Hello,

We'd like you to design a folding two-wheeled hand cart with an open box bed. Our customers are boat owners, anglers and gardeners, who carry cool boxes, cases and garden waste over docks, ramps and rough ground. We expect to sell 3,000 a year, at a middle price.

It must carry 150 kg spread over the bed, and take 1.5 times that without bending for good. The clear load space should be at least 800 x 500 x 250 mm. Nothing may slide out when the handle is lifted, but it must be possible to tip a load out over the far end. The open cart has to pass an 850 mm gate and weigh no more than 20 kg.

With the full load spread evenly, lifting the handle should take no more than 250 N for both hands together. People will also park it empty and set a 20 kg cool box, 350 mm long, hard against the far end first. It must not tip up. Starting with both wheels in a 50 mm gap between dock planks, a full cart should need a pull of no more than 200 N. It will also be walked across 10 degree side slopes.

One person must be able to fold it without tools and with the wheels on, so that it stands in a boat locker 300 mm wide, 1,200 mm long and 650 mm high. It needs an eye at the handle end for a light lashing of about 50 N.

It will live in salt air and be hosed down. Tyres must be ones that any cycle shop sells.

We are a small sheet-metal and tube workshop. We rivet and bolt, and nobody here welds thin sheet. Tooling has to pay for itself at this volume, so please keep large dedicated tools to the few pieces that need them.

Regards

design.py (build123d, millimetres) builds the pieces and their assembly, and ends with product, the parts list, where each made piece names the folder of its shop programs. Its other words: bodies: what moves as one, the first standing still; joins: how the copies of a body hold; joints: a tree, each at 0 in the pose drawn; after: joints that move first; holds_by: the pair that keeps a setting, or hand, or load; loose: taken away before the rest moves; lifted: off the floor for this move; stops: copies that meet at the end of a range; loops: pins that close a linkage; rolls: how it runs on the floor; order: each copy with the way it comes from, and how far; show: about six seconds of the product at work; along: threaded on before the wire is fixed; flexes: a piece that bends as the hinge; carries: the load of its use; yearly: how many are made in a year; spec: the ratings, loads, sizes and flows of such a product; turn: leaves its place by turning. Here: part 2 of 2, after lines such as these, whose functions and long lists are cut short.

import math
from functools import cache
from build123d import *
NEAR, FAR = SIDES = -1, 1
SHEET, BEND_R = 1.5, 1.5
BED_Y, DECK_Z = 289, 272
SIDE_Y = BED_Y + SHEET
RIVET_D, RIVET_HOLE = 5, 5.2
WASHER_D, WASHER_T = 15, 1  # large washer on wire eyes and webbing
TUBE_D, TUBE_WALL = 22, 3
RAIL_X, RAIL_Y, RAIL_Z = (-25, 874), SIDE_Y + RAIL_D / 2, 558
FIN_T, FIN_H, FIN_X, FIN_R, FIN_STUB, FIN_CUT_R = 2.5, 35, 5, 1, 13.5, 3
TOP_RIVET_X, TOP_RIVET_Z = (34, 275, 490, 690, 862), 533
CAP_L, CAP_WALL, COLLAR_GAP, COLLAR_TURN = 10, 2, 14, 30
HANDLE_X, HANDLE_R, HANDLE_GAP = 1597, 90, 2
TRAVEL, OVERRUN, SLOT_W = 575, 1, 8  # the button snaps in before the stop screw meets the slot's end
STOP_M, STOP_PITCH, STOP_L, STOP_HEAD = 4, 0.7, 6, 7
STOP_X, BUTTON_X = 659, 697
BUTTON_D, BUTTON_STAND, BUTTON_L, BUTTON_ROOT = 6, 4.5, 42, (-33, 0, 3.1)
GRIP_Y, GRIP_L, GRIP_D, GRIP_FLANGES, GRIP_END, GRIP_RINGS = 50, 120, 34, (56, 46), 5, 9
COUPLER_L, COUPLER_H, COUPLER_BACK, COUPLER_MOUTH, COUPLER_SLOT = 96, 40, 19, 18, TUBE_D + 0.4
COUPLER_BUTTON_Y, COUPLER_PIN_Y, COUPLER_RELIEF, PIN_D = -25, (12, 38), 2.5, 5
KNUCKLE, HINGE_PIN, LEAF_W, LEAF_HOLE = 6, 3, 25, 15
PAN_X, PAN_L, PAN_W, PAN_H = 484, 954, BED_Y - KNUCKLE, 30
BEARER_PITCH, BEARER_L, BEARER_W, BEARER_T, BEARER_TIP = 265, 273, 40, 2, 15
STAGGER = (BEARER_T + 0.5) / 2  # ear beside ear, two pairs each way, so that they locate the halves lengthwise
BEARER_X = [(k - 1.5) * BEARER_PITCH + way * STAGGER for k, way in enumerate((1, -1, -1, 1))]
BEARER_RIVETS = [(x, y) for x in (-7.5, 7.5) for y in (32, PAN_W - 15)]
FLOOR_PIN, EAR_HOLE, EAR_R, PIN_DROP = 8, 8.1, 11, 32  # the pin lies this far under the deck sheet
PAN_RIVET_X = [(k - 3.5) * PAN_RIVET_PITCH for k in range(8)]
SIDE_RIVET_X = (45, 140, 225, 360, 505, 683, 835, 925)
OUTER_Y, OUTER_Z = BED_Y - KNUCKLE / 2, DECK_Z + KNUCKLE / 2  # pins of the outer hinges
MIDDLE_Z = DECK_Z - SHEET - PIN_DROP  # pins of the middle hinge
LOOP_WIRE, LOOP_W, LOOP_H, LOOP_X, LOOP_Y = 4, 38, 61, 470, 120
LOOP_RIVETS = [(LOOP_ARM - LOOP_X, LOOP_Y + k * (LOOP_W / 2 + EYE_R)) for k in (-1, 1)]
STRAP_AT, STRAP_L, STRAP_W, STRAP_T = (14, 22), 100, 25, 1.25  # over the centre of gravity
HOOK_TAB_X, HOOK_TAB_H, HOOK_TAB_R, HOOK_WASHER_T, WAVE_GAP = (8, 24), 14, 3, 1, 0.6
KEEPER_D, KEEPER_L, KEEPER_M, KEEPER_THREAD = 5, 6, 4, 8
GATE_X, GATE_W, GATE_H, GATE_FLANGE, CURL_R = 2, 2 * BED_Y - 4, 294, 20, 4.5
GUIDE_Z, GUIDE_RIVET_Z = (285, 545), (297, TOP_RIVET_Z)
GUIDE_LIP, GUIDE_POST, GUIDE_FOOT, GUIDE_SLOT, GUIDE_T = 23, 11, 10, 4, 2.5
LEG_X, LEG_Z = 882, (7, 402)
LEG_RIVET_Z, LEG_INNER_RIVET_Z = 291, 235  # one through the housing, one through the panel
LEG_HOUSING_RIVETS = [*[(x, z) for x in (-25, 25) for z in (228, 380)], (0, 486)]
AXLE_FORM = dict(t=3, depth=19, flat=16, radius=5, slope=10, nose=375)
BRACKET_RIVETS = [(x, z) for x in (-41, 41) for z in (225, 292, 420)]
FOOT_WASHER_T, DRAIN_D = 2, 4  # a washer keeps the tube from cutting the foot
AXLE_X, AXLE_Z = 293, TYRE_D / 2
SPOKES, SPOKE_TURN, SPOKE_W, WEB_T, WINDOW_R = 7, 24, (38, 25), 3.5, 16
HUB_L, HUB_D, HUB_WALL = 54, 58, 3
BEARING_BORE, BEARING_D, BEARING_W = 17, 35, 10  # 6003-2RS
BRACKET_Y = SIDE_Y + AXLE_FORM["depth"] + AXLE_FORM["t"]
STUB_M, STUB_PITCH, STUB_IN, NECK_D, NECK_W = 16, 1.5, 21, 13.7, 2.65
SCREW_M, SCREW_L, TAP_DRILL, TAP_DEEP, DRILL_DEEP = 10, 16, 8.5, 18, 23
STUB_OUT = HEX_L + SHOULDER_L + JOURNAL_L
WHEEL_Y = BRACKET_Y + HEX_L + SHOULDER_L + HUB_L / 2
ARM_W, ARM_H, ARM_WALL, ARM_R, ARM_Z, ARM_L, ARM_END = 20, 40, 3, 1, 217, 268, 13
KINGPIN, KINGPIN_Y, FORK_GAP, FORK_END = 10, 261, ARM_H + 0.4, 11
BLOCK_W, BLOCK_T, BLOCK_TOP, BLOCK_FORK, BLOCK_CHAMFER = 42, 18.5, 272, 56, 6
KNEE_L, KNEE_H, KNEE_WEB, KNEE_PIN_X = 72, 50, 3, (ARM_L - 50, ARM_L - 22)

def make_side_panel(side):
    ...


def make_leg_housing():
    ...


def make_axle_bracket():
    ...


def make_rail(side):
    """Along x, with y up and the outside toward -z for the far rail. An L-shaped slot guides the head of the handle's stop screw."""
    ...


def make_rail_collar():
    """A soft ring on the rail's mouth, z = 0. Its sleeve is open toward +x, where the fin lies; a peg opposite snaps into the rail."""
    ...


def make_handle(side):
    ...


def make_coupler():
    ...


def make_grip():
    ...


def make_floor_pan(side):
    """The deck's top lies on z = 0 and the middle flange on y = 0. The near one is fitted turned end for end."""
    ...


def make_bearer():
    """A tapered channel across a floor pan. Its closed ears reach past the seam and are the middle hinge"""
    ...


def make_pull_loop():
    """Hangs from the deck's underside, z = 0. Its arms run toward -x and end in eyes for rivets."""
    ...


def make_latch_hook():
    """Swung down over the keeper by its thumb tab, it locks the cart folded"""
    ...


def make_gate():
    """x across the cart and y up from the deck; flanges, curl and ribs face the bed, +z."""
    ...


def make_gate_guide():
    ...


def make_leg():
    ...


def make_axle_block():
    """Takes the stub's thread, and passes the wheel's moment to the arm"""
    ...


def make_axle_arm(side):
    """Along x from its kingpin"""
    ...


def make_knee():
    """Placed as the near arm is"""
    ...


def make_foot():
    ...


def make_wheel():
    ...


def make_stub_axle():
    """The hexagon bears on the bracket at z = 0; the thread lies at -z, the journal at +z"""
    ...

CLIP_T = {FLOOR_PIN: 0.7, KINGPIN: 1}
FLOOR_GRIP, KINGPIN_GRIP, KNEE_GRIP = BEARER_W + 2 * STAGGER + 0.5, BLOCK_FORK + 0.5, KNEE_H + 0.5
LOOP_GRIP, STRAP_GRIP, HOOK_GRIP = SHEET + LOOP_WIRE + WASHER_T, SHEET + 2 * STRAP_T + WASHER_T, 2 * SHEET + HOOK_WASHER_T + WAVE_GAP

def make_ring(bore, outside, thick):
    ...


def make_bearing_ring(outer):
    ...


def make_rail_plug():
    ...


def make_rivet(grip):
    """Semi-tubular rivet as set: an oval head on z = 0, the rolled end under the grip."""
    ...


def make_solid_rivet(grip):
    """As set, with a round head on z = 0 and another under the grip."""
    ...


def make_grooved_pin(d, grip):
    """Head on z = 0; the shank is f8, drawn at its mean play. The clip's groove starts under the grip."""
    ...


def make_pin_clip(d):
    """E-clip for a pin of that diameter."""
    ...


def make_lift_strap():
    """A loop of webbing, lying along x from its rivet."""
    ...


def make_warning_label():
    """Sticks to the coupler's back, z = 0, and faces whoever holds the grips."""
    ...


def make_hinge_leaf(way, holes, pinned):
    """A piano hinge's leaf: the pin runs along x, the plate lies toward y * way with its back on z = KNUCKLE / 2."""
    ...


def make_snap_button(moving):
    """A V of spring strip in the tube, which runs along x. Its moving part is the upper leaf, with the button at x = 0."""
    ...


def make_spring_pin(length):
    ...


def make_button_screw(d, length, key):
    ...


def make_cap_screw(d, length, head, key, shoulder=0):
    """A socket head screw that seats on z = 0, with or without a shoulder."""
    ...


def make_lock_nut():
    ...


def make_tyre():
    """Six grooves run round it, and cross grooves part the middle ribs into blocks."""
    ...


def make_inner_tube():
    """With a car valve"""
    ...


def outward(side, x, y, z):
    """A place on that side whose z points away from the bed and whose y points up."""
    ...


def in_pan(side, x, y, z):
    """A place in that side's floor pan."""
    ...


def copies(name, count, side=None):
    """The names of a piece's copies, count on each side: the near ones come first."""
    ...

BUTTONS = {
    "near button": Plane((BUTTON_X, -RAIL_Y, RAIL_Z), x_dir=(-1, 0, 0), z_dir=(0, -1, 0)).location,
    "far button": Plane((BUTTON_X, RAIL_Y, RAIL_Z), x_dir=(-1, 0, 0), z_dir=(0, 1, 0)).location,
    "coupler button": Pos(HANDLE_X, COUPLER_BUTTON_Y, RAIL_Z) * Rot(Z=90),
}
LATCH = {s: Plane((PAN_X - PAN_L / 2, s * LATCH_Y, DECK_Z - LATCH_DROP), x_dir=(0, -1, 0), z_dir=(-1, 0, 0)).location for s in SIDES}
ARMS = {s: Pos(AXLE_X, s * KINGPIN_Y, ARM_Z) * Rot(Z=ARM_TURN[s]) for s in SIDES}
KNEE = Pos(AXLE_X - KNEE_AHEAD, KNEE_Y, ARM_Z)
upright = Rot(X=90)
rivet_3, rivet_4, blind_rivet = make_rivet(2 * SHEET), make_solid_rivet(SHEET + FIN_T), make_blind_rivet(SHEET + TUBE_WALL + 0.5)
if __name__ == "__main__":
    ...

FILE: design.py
    deck_rivet, large_washer = make_rivet(SHEET + BEARER_T), make_ring(5.3, WASHER_D, WASHER_T)
    flanges = SHEET + AXLE_FORM["t"]
    side_holes = [x - PAN_X for x in SIDE_RIVET_X]
    leg_housing, bracket, guide, leg, foot, block, bearer = make_leg_housing(), make_axle_bracket(), make_gate_guide(), make_leg(), make_foot(), make_axle_block(), make_bearer()
    wheel, tyre, inner_tube, stub, grip = make_wheel(), make_tyre(), make_inner_tube(), make_stub_axle(), make_grip()

    hubs = [Pos(AXLE_X, s * WHEEL_Y, AXLE_Z) * Rot(Y=180 / SPOKES - SPOKE_TURN) * Rot(X=-90 * s) for s in SIDES]
    seats = [hub * Pos(0, 0, z) for hub in hubs for z in (-HUB_L / 2, HUB_L / 2 - BEARING_W)]
    crowns = [outward(s, AXLE_X, BRACKET_Y, AXLE_Z) for s in SIDES]
    floor_pins = [Pos(PAN_X + (k - 1.5) * BEARER_PITCH + BEARER_W / 2 + STAGGER, 0, MIDDLE_Z) * Rot(Y=90) * Rot(Z=180) for k in range(len(BEARER_X))]
    arm_pins = [*[(ARMS[s] * Pos(0, 0, BLOCK_FORK / 2), KINGPIN_GRIP) for s in SIDES], (KNEE * Pos(0, 0, KNEE_H / 2), KNEE_GRIP)]
    assembly = Compound(children=[
        Pos(0, -SIDE_Y) * upright * make_side_panel(NEAR),  # Near side panel-1
        Pos(0, SIDE_Y) * upright * make_side_panel(FAR),  # Far side panel-1
        Pos(0, -RAIL_Y, RAIL_Z) * upright * make_rail(NEAR),  # Near rail-1
        Pos(0, RAIL_Y, RAIL_Z) * upright * make_rail(FAR),  # Far rail-1
        *[Pos(RAIL_X[0], s * RAIL_Y, RAIL_Z) * Rot(Y=-90) * make_rail_plug() for s in SIDES],  # Rail plug
        *[Pos(RAIL_X[1], s * RAIL_Y, RAIL_Z) * Rot(Y=90) * Rot(Z=-s * (90 - COLLAR_TURN)) * make_rail_collar() for s in SIDES],  # Rail collar
        *[outward(s, x, SIDE_Y + FIN_T, TOP_RIVET_Z) * rivet_4 for s in SIDES for x in TOP_RIVET_X[1:]],  # Rail rivet
        *[Pos(TOP_RIVET_X[0], s * BED_Y, sum(GUIDE_Z) / 2) * Rot(X=90 * s) * guide for s in SIDES],  # Gate guide
        *[outward(s, TOP_RIVET_X[0], SIDE_Y + FIN_T, TOP_RIVET_Z) * make_solid_rivet(FIN_T + SHEET + GUIDE_T) for s in SIDES],  # Corner rivet
        *[outward(s, TOP_RIVET_X[0], SIDE_Y, GUIDE_RIVET_Z[0]) * rivet_4 for s in SIDES],  # Guide rivet
        *[outward(s, LEG_X, SIDE_Y, 0) * leg_housing for s in SIDES],  # Leg housing
        *[outward(s, LEG_X + x, SIDE_Y + SHEET, z) * rivet_3 for s in SIDES for x, z in LEG_HOUSING_RIVETS],  # Housing rivet
        *[Pos(LEG_X, s * (SIDE_Y + TUBE_D / 2), LEG_Z[0]) * Rot(Z=90 - 90 * s) * leg for s in SIDES],  # Leg
        *[at * blind_rivet for s in SIDES for at in (outward(s, LEG_X, SIDE_Y + TUBE_D + SHEET, LEG_RIVET_Z), outward(s, LEG_X, BED_Y, LEG_INNER_RIVET_Z) * Rot(X=180))],  # Leg rivet
        *[Pos(LEG_X, s * (SIDE_Y + TUBE_D / 2), LEG_Z[0] - FOOT_WASHER_T) * make_ring(6.6, TUBE_D, FOOT_WASHER_T) for s in SIDES],  # Foot washer
        *[Pos(LEG_X, s * (SIDE_Y + TUBE_D / 2)) * foot for s in SIDES],  # Foot
        *[outward(s, AXLE_X, SIDE_Y, 0) * bracket for s in SIDES],  # Axle bracket
        *[outward(s, AXLE_X + x, BED_Y + flanges, z) * make_solid_rivet(flanges) for s in SIDES for x, z in BRACKET_RIVETS],  # Bracket rivet
        *[outward(s, AXLE_X, BRACKET_Y - AXLE_FORM["t"], 0) * block for s in SIDES],  # Axle block
        ARMS[NEAR] * make_axle_arm(NEAR),  # Near axle arm-1
        ARMS[FAR] * make_axle_arm(FAR),  # Far axle arm-1
        ARMS[NEAR] * make_knee(),  # Knee-1
        *[ARMS[NEAR] * Pos(x, 0, KNEE_H / 2) * make_spring_pin(KNEE_H) for x in KNEE_PIN_X],  # Knee spring pin
        *[at * make_grooved_pin(KINGPIN, grip) for at, grip in arm_pins[:2]],  # Kingpin
        arm_pins[2][0] * make_grooved_pin(KINGPIN, KNEE_GRIP),  # Knee pin-1
        *[at * Pos(0, 0, -grip - CLIP_T[KINGPIN]) * make_pin_clip(KINGPIN) for at, grip in arm_pins],  # Kingpin clip
        *[crown * stub for crown in crowns],  # Stub axle
        *[crown * Pos(0, 0, STUB_OUT) * make_ring(10.5, 20, 2) for crown in crowns],  # Axle washer
        *[crown * Pos(0, 0, STUB_OUT + 2) * make_button_screw(SCREW_M, SCREW_L, 6) for crown in crowns],  # Axle screw
        *[hub * wheel for hub in hubs],  # Wheel
        *[hub * tyre for hub in hubs],  # Tyre
        *[hub * inner_tube for hub in hubs],  # Inner tube
        *[seat * make_bearing_ring(False) for seat in seats],  # Bearing inner ring
        *[seat * make_bearing_ring(True) for seat in seats],  # Bearing outer ring
        in_pan(NEAR, 0, 0, 0) * make_floor_pan(NEAR),  # Near floor pan-1
        in_pan(FAR, 0, 0, 0) * make_floor_pan(FAR),  # Far floor pan-1
        *[in_pan(s, x, 0, -SHEET) * bearer for s in SIDES for x in BEARER_X],  # Bearer
        *[in_pan(s, x + dx, y, 0) * deck_rivet for s in SIDES for x in BEARER_X for dx, y in BEARER_RIVETS],  # Deck rivet
        Pos(PAN_X, -OUTER_Y, OUTER_Z) * Rot(X=90) * make_hinge_leaf(-1, side_holes, True),  # Near side leaf-1
        Pos(PAN_X, OUTER_Y, OUTER_Z) * Rot(X=-90) * make_hinge_leaf(1, side_holes, True),  # Far side leaf-1
        *[in_pan(s, 0, OUTER_Y, KNUCKLE / 2) * Rot(X=90) * make_hinge_leaf(-1, PAN_RIVET_X, False) for s in SIDES],  # Pan leaf
        *[outward(s, x, SIDE_Y, OUTER_Z - LEAF_HOLE) * rivet_3 for s in SIDES for x in SIDE_RIVET_X],  # Side rivet
        *[in_pan(s, x, PAN_W - SHEET, KNUCKLE / 2 - LEAF_HOLE) * Rot(X=90) * rivet_3 for s in SIDES for x in PAN_RIVET_X],  # Pan rivet
        *[at * make_grooved_pin(FLOOR_PIN, FLOOR_GRIP) for at in floor_pins],  # Floor pin
        *[at * Pos(0, 0, -FLOOR_GRIP - CLIP_T[FLOOR_PIN]) * make_pin_clip(FLOOR_PIN) for at in floor_pins],  # Floor pin clip
        in_pan(NEAR, -LOOP_X, LOOP_Y, -SHEET) * Rot(Z=180) * make_pull_loop(),  # Pull loop-1
        *[in_pan(NEAR, *at, -LOOP_GRIP) * large_washer for at in LOOP_RIVETS],  # Loop washer
        *[in_pan(NEAR, *at, 0) * make_rivet(LOOP_GRIP) for at in LOOP_RIVETS],  # Loop rivet
        in_pan(NEAR, *STRAP_AT, 0) * make_lift_strap(),  # Lift strap-1
        in_pan(NEAR, *STRAP_AT, 2 * STRAP_T) * large_washer,  # Strap washer-1
        in_pan(NEAR, *STRAP_AT, STRAP_GRIP - SHEET) * make_rivet(STRAP_GRIP),  # Strap rivet-1
        LATCH[FAR] * make_ring(5.3, 10, HOOK_WASHER_T),  # Hook washer-1
        LATCH[FAR] * Pos(0, 0, HOOK_WASHER_T) * make_latch_hook(),  # Latch hook-1
        LATCH[FAR] * Pos(0, 0, HOOK_WASHER_T + SHEET) * make_ring(5.3, 10, 0.5),  # Wave washer-1
        LATCH[FAR] * Pos(0, 0, HOOK_GRIP - SHEET) * make_rivet(HOOK_GRIP),  # Hook rivet-1
        LATCH[NEAR] * make_cap_screw(KEEPER_M, KEEPER_THREAD, 9, 2.5, KEEPER_L),  # Keeper-1
        LATCH[NEAR] * Pos(0, 0, -SHEET) * Rot(X=180) * make_lock_nut(),  # Keeper nut-1
        Plane.YZ.location * Pos(0, DECK_Z, GATE_X) * make_gate(),  # Gate-1
        Pos(0, -RAIL_Y, RAIL_Z) * make_handle(NEAR),  # Near handle-1
        Pos(0, RAIL_Y, RAIL_Z) * make_handle(FAR),  # Far handle-1
        *[outward(s, HANDLE_X, GRIP_Y, RAIL_Z) * grip for s in SIDES],  # Grip
        Pos(HANDLE_X, 0, RAIL_Z) * make_coupler(),  # Coupler-1
        Plane.YZ.location * Pos(0, RAIL_Z, HANDLE_X + COUPLER_BACK) * make_warning_label(),  # Warning label-1

        *[Pos(HANDLE_X, y, RAIL_Z + COUPLER_H / 2) * make_spring_pin(COUPLER_H) for y in COUPLER_PIN_Y],  # Coupler pin
        *[Pos(STOP_X, s * RAIL_Y, RAIL_Z - TUBE_D / 2) * Rot(X=180) * make_cap_screw(STOP_M, STOP_L, STOP_HEAD, 3) for s in SIDES],  # Stop screw
        *[place * make_snap_button(False) for place in BUTTONS.values()],  # Button spring
        *[place * make_snap_button(True) for place in BUTTONS.values()],  # Button
    ])


def made(folder, material, finish="aluminium", **more):
    return {"folder": folder, "material": material, "finish": finish, **more}


def bought(name, material="stainless steel 304", finish="stainless steel", **more):
    return {"bought": name, "material": material, "finish": finish, **more}


def solid_rivet(grip):
    return bought(f"RIVET {RIVET_D}x{grip:g}", "aluminium 5052-H32", "aluminium", set=True)


def hollow_rivet(length):
    return bought(f"semi-tubular rivet {RIVET_D} x {length}, oval head, stainless", set=True)


def grooved_pin(d, grip):
    return bought(f"headed hinge pin {d} f8 with a groove for an E-clip, grips {grip:g}, stainless")


def of_side(side, counts):
    return [c for name, count in counts.items() for c in copies(name, count, side)]


def put(names, way, travel):
    return {"put": names if isinstance(names, list) else [names], "from": way, "travel": travel}


PLATE, PROFILE, STRUCTURAL = "aluminium 5052-H32", "aluminium 6063-T6", "aluminium 6061-T6"
HINGE = bought("piano hinge 50 x 1.5, 940 long, aluminium, stainless pin, drilled to order", PLATE, "aluminium")

BUTTON = bought("tube snap button 6 mm, single, tall head 7.5, for 16 mm bore, 15 N", "stainless spring steel 301", flexible=True)
TYRE = "pneumatic tyre 20 x 1.75 with inner tube, 508 x 44, 100 kg at 2 bar"
NAMED = {NEAR: ("near", "Near", 1), FAR: ("far", "Far", 2)}
ON_SIDE = {"Rail plug": 1, "Rail collar": 1, "Rail rivet": 4, "Gate guide": 1, "Corner rivet": 1, "Guide rivet": 1, "Leg housing": 1, "Housing rivet": 5, "Leg": 1, "Leg rivet": 2, "Foot washer": 1, "Foot": 1,
           "Axle bracket": 1, "Bracket rivet": 6, "Axle block": 1, "Kingpin": 1, "Kingpin clip": 1, "Stub axle": 1, "Axle washer": 1, "Axle screw": 1, "Bearing inner ring": 2, "Side rivet": 8}
ON_FLOOR = {"Bearer": 4, "Deck rivet": 16, "Pan leaf": 1, "Pan rivet": 8}
ON_WHEEL = {"Wheel": 1, "Tyre": 1, "Inner tube": 1, "Bearing outer ring": 2}
ON_HANDLE = {"Grip": 1, "Stop screw": 1, "Button spring": 1}
PRESSED, HOOK_BACK, GATE_LIFT = 8, -12.6, 300
UPWARD, DOWNWARD, AHEAD, BEHIND = [0, 0, 1], [0, 0, -1], [-1, 0, 0], [1, 0, 0]
STOWED = {"near handle.slide": -TRAVEL, "near handle.turn": -90, "far handle.slide": -TRAVEL, "far handle.turn": 90}
RELEASED = {"near button": PRESSED, "far button": PRESSED, "coupler button": PRESSED}


def side_steps(side):
    low, name, n = NAMED[side]
    out, inward = [0, side, 0], [0, -side, 0]
    return [
        {"group": f"{low} side", "steps": [
            {"put": [f"{name} side panel-1"]},
            put(f"{name} rail-1", out, 30),
            put(f"Gate guide-{n}", inward, 30),
            put(f"Leg-{n}", out, 30),
            put([f"Leg housing-{n}"], out, 40),
            put(f"Axle bracket-{n}", out, 40),
            put([*of_side(side, {k: ON_SIDE[k] for k in ("Rail rivet", "Corner rivet", "Guide rivet", "Housing rivet", "Bracket rivet")}), f"Leg rivet-{2 * n - 1}"], out, 40),
            put(f"Leg rivet-{2 * n}", inward, 20),
            put(f"Foot washer-{n}", DOWNWARD, 10),
            put(f"Foot-{n}", DOWNWARD, 50),
            put(f"Rail collar-{n}", [1, 0, 0], 20),
            put(f"Rail plug-{n}", [-1, 0, 0], 20)]},
        {"group": f"{low} wheel", "steps": [
            {"put": [f"Wheel-{n}"]},
            put([f"Bearing {ring} ring-{2 * n - 1}" for ring in ("inner", "outer")], inward, 20),
            put([f"Bearing {ring} ring-{2 * n}" for ring in ("inner", "outer")], out, 20),
            put([f"Tyre-{n}", f"Inner tube-{n}"], out, 60)]},
    ]


def floor_steps(side):
    low, name, n = NAMED[side]
    out, inward = [0, side, 0], [0, -side, 0]
    if side == NEAR:
        fittings = [put("Pull loop-1", DOWNWARD, 40), put(copies("Loop washer", 1), DOWNWARD, 10), put("Lift strap-1", UPWARD, 10), put("Strap washer-1", UPWARD, 10),
                    put([*copies("Loop rivet", 1), "Strap rivet-1"], UPWARD, 15), put("Keeper-1", AHEAD, 15), put("Keeper nut-1", BEHIND, 15)]
    else:
        fittings = [put(f"{piece}-1", AHEAD, 15) for piece in ("Hook washer", "Latch hook", "Wave washer", "Hook rivet")]
    return {"group": f"{low} floor", "steps": [
        {"put": [f"{name} floor pan-1"]},
        put(copies("Bearer", 4, side), DOWNWARD, 40),
        put(copies("Deck rivet", 16, side), UPWARD, 10),
        *fittings,
        put([f"Pan leaf-{n}", f"{name} side leaf-1"], out, 20),
        put(copies("Pan rivet", 8, side), inward, 10)]}


def hang_steps(side):
    out = [0, side, 0]
    return [put(f"@{NAMED[side][0]} side", out, 40), put(copies("Side rivet", 8, side), out, 10)]  # set with the hinge swung open


def wheel_steps(side):
    low, _, n = NAMED[side]
    return [put(name, [0, side, 0], travel) for name, travel in ((f"Stub axle-{n}", 30), (f"@{low} wheel", 80), (f"Axle washer-{n}", 10), (f"Axle screw-{n}", 25))]


product = {
    "name": "Folding aluminium utility cart",
    "yearly": 3000,
    "pieces": {
        "Near side panel": made("near_side_panel", PLATE),
        "Far side panel": made("far_side_panel", PLATE),
        "Near rail": made("near_rail", PROFILE),
        "Far rail": made("far_rail", PROFILE),
        "Rail collar": made("rail_collar", "TPE", "#c4c6c8 plastic"),
        "Gate guide": made("gate_guide", PROFILE),
        "Leg housing": made("leg_housing", PLATE),
        "Axle bracket": made("axle_bracket", PLATE),
        "Leg": made("leg", STRUCTURAL),
        "Axle block": made("axle_block", STRUCTURAL, threads=[{"male": False, "d": STUB_M, "pitch": STUB_PITCH, "from": [0, AXLE_Z, 0], "to": [0, AXLE_Z, -BLOCK_T]}]),
        "Near axle arm": made("near_axle_arm", STRUCTURAL),
        "Far axle arm": made("far_axle_arm", STRUCTURAL),
        "Knee": made("knee", STRUCTURAL),
        "Foot": made("foot", "rubber EPDM", "black rubber"),
        "Stub axle": made("stub_axle", "stainless steel 316", "stainless steel", threads=[{"male": True, "d": STUB_M, "pitch": STUB_PITCH, "from": [0, 0, -NECK_W], "to": [0, 0, -STUB_IN]}]),  # bright drawn bar, 350 MPa yield
        "Wheel": made("wheel", "PA6-GF30", "#39498f plastic"),
        "Near floor pan": made("near_floor_pan", PLATE),
        "Far floor pan": made("far_floor_pan", PLATE),
        "Bearer": made("bearer", PLATE),
        "Pull loop": made("pull_loop", "stainless steel 304", "stainless steel"),
        "Latch hook": made("latch_hook", "stainless steel 304", "stainless steel"),
        "Gate": made("gate", PLATE),
        "Near handle": made("near_handle", STRUCTURAL),
        "Far handle": made("far_handle", STRUCTURAL),
        "Grip": made("grip", "rubber EPDM", "black rubber"),
        "Coupler": made("coupler", PROFILE),
        "Rail plug": bought("ribbed end plug with a 30 mm head, for tube dia. 26 x 1-2", "polyethylene", "#c4c6c8 plastic"),
        **dict.fromkeys(("Near side leaf", "Far side leaf", "Pan leaf"), HINGE),
        **dict.fromkeys(("Housing rivet", "Deck rivet", "Side rivet", "Pan rivet"), hollow_rivet(6)),
        **dict.fromkeys(("Strap rivet", "Hook rivet"), hollow_rivet(8)),
        "Loop rivet": hollow_rivet(10),
        **dict.fromkeys(("Rail rivet", "Guide rivet"), solid_rivet(SHEET + FIN_T)),
        "Corner rivet": solid_rivet(FIN_T + SHEET + GUIDE_T),
        "Bracket rivet": solid_rivet(SHEET + AXLE_FORM["t"]),
        "Leg rivet": bought("blind rivet 5 x 10, dome, stainless, grip 4 to 6", set=True),
        "Floor pin": grooved_pin(FLOOR_PIN, FLOOR_GRIP),
        "Kingpin": grooved_pin(KINGPIN, KINGPIN_GRIP),
        "Knee pin": grooved_pin(KINGPIN, KNEE_GRIP),
        "Floor pin clip": bought("DIN6799 6", "stainless spring steel 301"),
        "Kingpin clip": bought("DIN6799 8", "stainless spring steel 301"),
        "Knee spring pin": bought("slotted spring pin ISO 8752 5 x 50, stainless", "stainless spring steel 301"),
        **dict.fromkeys(("Loop washer", "Strap washer"), bought("large or penny washer ISO7093 M5, 15 x 1, stainless")),
        "Lift strap": bought("polyester webbing pull loop, 25 x 110, with a sealed hole", "fabric", "black fabric", grams=6),
        "Hook washer": bought("NYLON M5", "PA6", "white plastic"),
        "Wave washer": bought("DIN137 M5", "stainless spring steel 301"),
        "Keeper": bought("shoulder screw 5 x 6, M4, stainless", threads=[{"male": True, "d": KEEPER_M, "pitch": 0.7, "from": [0, 0, -1], "to": [0, 0, -KEEPER_THREAD]}]),
        "Keeper nut": bought("ISO10511 M4"),
        "Foot washer": bought("washer ISO 7094 M6, 6.6 x 22 x 2"),
        "Axle washer": bought("ISO7089 M10"),
        "Axle screw": bought("ISO7380 M10x16"),
        "Tyre": bought(TYRE, "rubber", "black rubber", grams=600),
        "Inner tube": bought(TYRE, "butyl rubber", "black rubber", grams=140),
        **dict.fromkeys(("Bearing inner ring", "Bearing outer ring"), bought("ball bearing S6003-2RS, 17 x 35 x 10, stainless, with two rubber seals", "stainless steel 420")),
        "Coupler pin": bought("slotted spring pin ISO 8752 5 x 40, stainless", "stainless spring steel 301"),
        "Warning label": bought("anodised aluminium label 88 x 34 x 0.5, self-adhesive, print sealed in: PARK ON LEVEL GROUND ONLY. NEVER LET GO ON A RAMP.", PLATE, "aluminium"),
        "Stop screw": bought("ISO4762 M4x6"),
        "Button spring": BUTTON,
        "Button": BUTTON,
    },
    "bodies": {
        "near side": ["Near side panel-1", "Near rail-1", "Near side leaf-1", *of_side(NEAR, ON_SIDE)],
        "near floor": ["Near floor pan-1", *of_side(NEAR, ON_FLOOR), *copies("Floor pin", 2), *copies("Floor pin clip", 2), "Pull loop-1", *copies("Loop washer", 1), *copies("Loop rivet", 1),
                       "Lift strap-1", "Strap washer-1", "Strap rivet-1", "Keeper-1", "Keeper nut-1"],
        "far floor": ["Far floor pan-1", *of_side(FAR, ON_FLOOR), "Hook washer-1", "Wave washer-1", "Hook rivet-1"],
        "near arm": ["Near axle arm-1", "Knee-1", *copies("Knee spring pin", 1), "Knee pin-1", "Kingpin clip-3"],
        "far arm": ["Far axle arm-1"],
        "hook": ["Latch hook-1"],
        "far side": ["Far side panel-1", "Far rail-1", "Far side leaf-1", *of_side(FAR, ON_SIDE)],
        "near wheel": of_side(NEAR, ON_WHEEL),
        "far wheel": of_side(FAR, ON_WHEEL),
        "near handle": ["Near handle-1", "Button spring-3", *of_side(NEAR, ON_HANDLE)],
        "far handle": ["Far handle-1", "Coupler-1", "Coupler pin-1", "Coupler pin-2", "Warning label-1", *of_side(FAR, ON_HANDLE)],
        "gate": ["Gate-1"],
        **{name: [f"Button-{k + 1}"] for k, name in enumerate(BUTTONS)},
    },
    "joins": [
        *[[f"{piece}-{n}", f"{name} {on}-1", "press"] for _, name, n in NAMED.values() for piece, on in (("Rail plug", "rail"), ("Grip", "handle"))],
        *[[f"Rail collar-{n}", f"{name} rail-1", "snap"] for _, name, n in NAMED.values()],
        *[[f"Foot-{n}", f"Leg-{n}", "press"] for n in (1, 2)],
        *[[f"Tyre-{n}", f"Wheel-{n}", "press"] for n in (1, 2)],  # held by its beads and the air in it
        *[[f"{a}-{n}", f"{b}-{n}", "glue"] for n in (1, 2) for a, b in (("Stub axle", "Axle block"), ("Axle screw", "Stub axle"))],  # thread locker
        *[[f"Stop screw-{n}", f"{name} handle-1", "glue"] for _, name, n in NAMED.values()],  # thread locker
        *[[f"Loop rivet-{n}", f"Loop washer-{n}", "stake"] for n in (1, 2)],
        *[[f"Knee spring pin-{n}", piece, "press"] for n in (1, 2) for piece in ("Knee-1", "Near axle arm-1")],
        *[[f"Bearing outer ring-{k + 1}", f"Wheel-{k // 2 + 1}", "press"] for k in range(4)],
        *[[f"Button spring-{n}", f"{name} handle-1", "clamp"] for n, name in enumerate(("Near", "Far", "Near"), 1)],
        *[[f"Coupler pin-{n}", piece, "press"] for n in (1, 2) for piece in ("Coupler-1", "Far handle-1")],
        ["Warning label-1", "Coupler-1", "glue"],
    ],
    "joints": [
        # The gate is lifted clear of guides and rails, and taken away before the cart is folded.
        {"name": "gate", "type": "slide", "on": "near side", "moves": "gate", "at": [GATE_X, -BED_Y, DECK_Z], "axis": UPWARD, "range": [0, GATE_LIFT], "loose": True},
        # The button locks each half when out, and the stop screw keeps it from turning; slid right in, it swings down to its stop.
        {"name": "near handle", "type": "turn-slide", "on": "near side", "moves": "near handle", "at": [STOP_X, -RAIL_Y, RAIL_Z], "axis": [1, 0, 0],
         "range": {"slide": [-TRAVEL, OVERRUN], "turn": [-90, 0]}, "after": {**RELEASED, "near handle.slide": -TRAVEL}, "holds_by": ["Stop screw-1", "Near rail-1"]},
        {"name": "far handle", "type": "turn-slide", "on": "far side", "moves": "far handle", "at": [STOP_X, RAIL_Y, RAIL_Z], "axis": [1, 0, 0],
         "range": {"slide": [-TRAVEL, OVERRUN], "turn": [0, 90]}, "after": {**RELEASED, "near handle.slide": -TRAVEL, "near handle.turn": -90, "far handle.slide": -TRAVEL}, "holds_by": ["Stop screw-2", "Far rail-1"]},
        *[{"name": name, "type": "hinge", "on": on, "moves": name, "at": (place * Pos(BUTTON_ROOT)).position, "axis": Plane(place).y_dir, "range": [0, PRESSED], "flexes": f"Button-{k + 1}"}
          for k, ((name, place), on) in enumerate(zip(BUTTONS.items(), ("near handle", "far handle", "near handle")))],
        # Floor and folding axle close one loop: lifting the seam draws the sides together, upright and parallel.
        {"name": "near fold", "type": "hinge", "on": "near side", "moves": "near floor", "at": [PAN_X, -OUTER_Y, OUTER_Z], "axis": [1, 0, 0], "range": [0, 90], "after": {**RELEASED, **STOWED}, "lifted": True},
        {"name": "middle fold", "type": "hinge", "on": "near floor", "moves": "far floor", "at": [PAN_X, 0, MIDDLE_Z], "axis": [-1, 0, 0]},
        {"name": "far fold", "type": "hinge", "on": "far floor", "moves": "far side", "at": [PAN_X, OUTER_Y, OUTER_Z], "axis": [1, 0, 0]},
        {"name": "near arm", "type": "hinge", "on": "near side", "moves": "near arm", "at": ARMS[NEAR].position, "axis": UPWARD},
        {"name": "knee", "type": "hinge", "on": "near arm", "moves": "far arm", "at": KNEE.position, "axis": DOWNWARD},
        {"name": "hook", "type": "hinge", "on": "far floor", "moves": "hook", "at": LATCH[FAR].position, "axis": [1, 0, 0], "range": [HOOK_BACK, 90], "after": {**RELEASED, **STOWED, "near fold": 90},
         "holds_by": ["Wave washer-1", "Latch hook-1"]},
        *[{"name": f"{NAMED[s][0]} wheel", "type": "hinge", "on": f"{NAMED[s][0]} side", "moves": f"{NAMED[s][0]} wheel", "at": [AXLE_X, s * WHEEL_Y, AXLE_Z], "axis": [0, 1, 0]} for s in SIDES],
    ],
    "stops": [
        *[{"joint": f"{low} handle.slide", "at": end, "between": [f"Stop screw-{n}", f"{name} rail-1"]} for low, name, n in NAMED.values() for end in (-TRAVEL, OVERRUN)],
        *[{"joint": f"{low} handle.turn", "at": 90 * s, "between": [f"Stop screw-{n}", f"{name} rail-1"]} for s, (low, name, n) in NAMED.items()],
        {"joint": "near fold", "at": 0, "between": ["Near floor pan-1", "Far floor pan-1"]},
        {"joint": "near fold", "at": 90, "between": ["Near floor pan-1", "Gate guide-1"]},
        {"joint": "hook", "at": HOOK_BACK, "between": ["Latch hook-1", "Far side panel-1"]},
        {"joint": "hook", "at": 90, "between": ["Latch hook-1", "Keeper-1"]},
    ],
    "loops": [{"between": ["far arm", "far side"], "at": (ARMS[FAR] * Pos(0, 0, s * ARM_H / 2)).position, "axis": UPWARD} for s in (-1, 1)],  # the kingpin bears in both walls of the arm
    "rolls": {"along": [1, 0, 0], "wheels": [["near wheel", "Tyre-1"], ["far wheel", "Tyre-2"]]},
    "order": [
        *side_steps(NEAR),
        *side_steps(FAR),
        {"group": "near handle", "steps": [{"put": ["Near handle-1"]}, put("Grip-1", [0, 1, 0], 180), put(["Button spring-1", "Button-1"], [-1, 0, 0], 110), put(["Button spring-3", "Button-3"], [0, 1, 0], 80)]},
        {"group": "far handle", "steps": [{"put": ["Far handle-1"]}, put("Grip-2", [0, -1, 0], 180), put(["Button spring-2", "Button-2"], [-1, 0, 0], 110), put("Coupler-1", [1, 0, 0], 40), put(["Coupler pin-1", "Coupler pin-2"], UPWARD, 45), put("Warning label-1", BEHIND, 10)]},
        {"group": "folding axle", "steps": [
            {"put": ["Near axle arm-1"]}, put("Knee-1", Plane(ARMS[NEAR]).y_dir, 50), put(copies("Knee spring pin", 1), UPWARD, 55), put("Far axle arm-1", [0, 1, 0], 50),
            put("Axle block-1", [0, -1, 0], 40), put("Axle block-2", [0, 1, 0], 40), put([*copies("Kingpin", 1), "Knee pin-1"], UPWARD, 65),
            *[put(f"Kingpin clip-{n}", -Plane(at).x_dir, 15) for n, at in enumerate((*ARMS.values(), KNEE), 1)]]},
        *map(floor_steps, SIDES),
        {"put": ["@near floor"]},
        put("@far floor", [0, 1, 0], 40),
        put(copies("Floor pin", 2), BEHIND, 50),
        put(copies("Floor pin clip", 2), DOWNWARD, 15),
        *hang_steps(NEAR),
        *hang_steps(FAR),
        put("@folding axle", DOWNWARD, 90),
        *wheel_steps(NEAR),
        *wheel_steps(FAR),
        put("@near handle", [1, 0, 0], 260),
        put("@far handle", [1, 0, 0], 260),
        put(copies("Stop screw", 1), DOWNWARD, 15),
        put("Gate-1", UPWARD, GATE_LIFT),
    ],
    "show": [
        {"move": {"roll": -400}, "seconds": 1.2},
        {"move": {"gate": GATE_LIFT, **RELEASED}, "seconds": 0.8},
        {"move": {"near handle.slide": -TRAVEL}, "seconds": 0.6},
        {"move": {"near handle.turn": -90}, "seconds": 0.5},
        {"move": {"far handle.slide": -TRAVEL}, "seconds": 0.6},
        {"move": {"far handle.turn": 90}, "seconds": 0.5},
        {"move": {"near fold": 90}, "seconds": 2},
        {"move": {"hook": 90}, "seconds": 0.4},
    ],
    "carries": [{"on": ["Near floor pan-1", "Far floor pan-1"], "newtons": 1470}],
    "spec": {"size": [1655, 763, 586], "grams": 16800, "loads": [{"on": f"Grip-{n}", "newtons": 120, "way": UPWARD} for n in (1, 2)]},
}
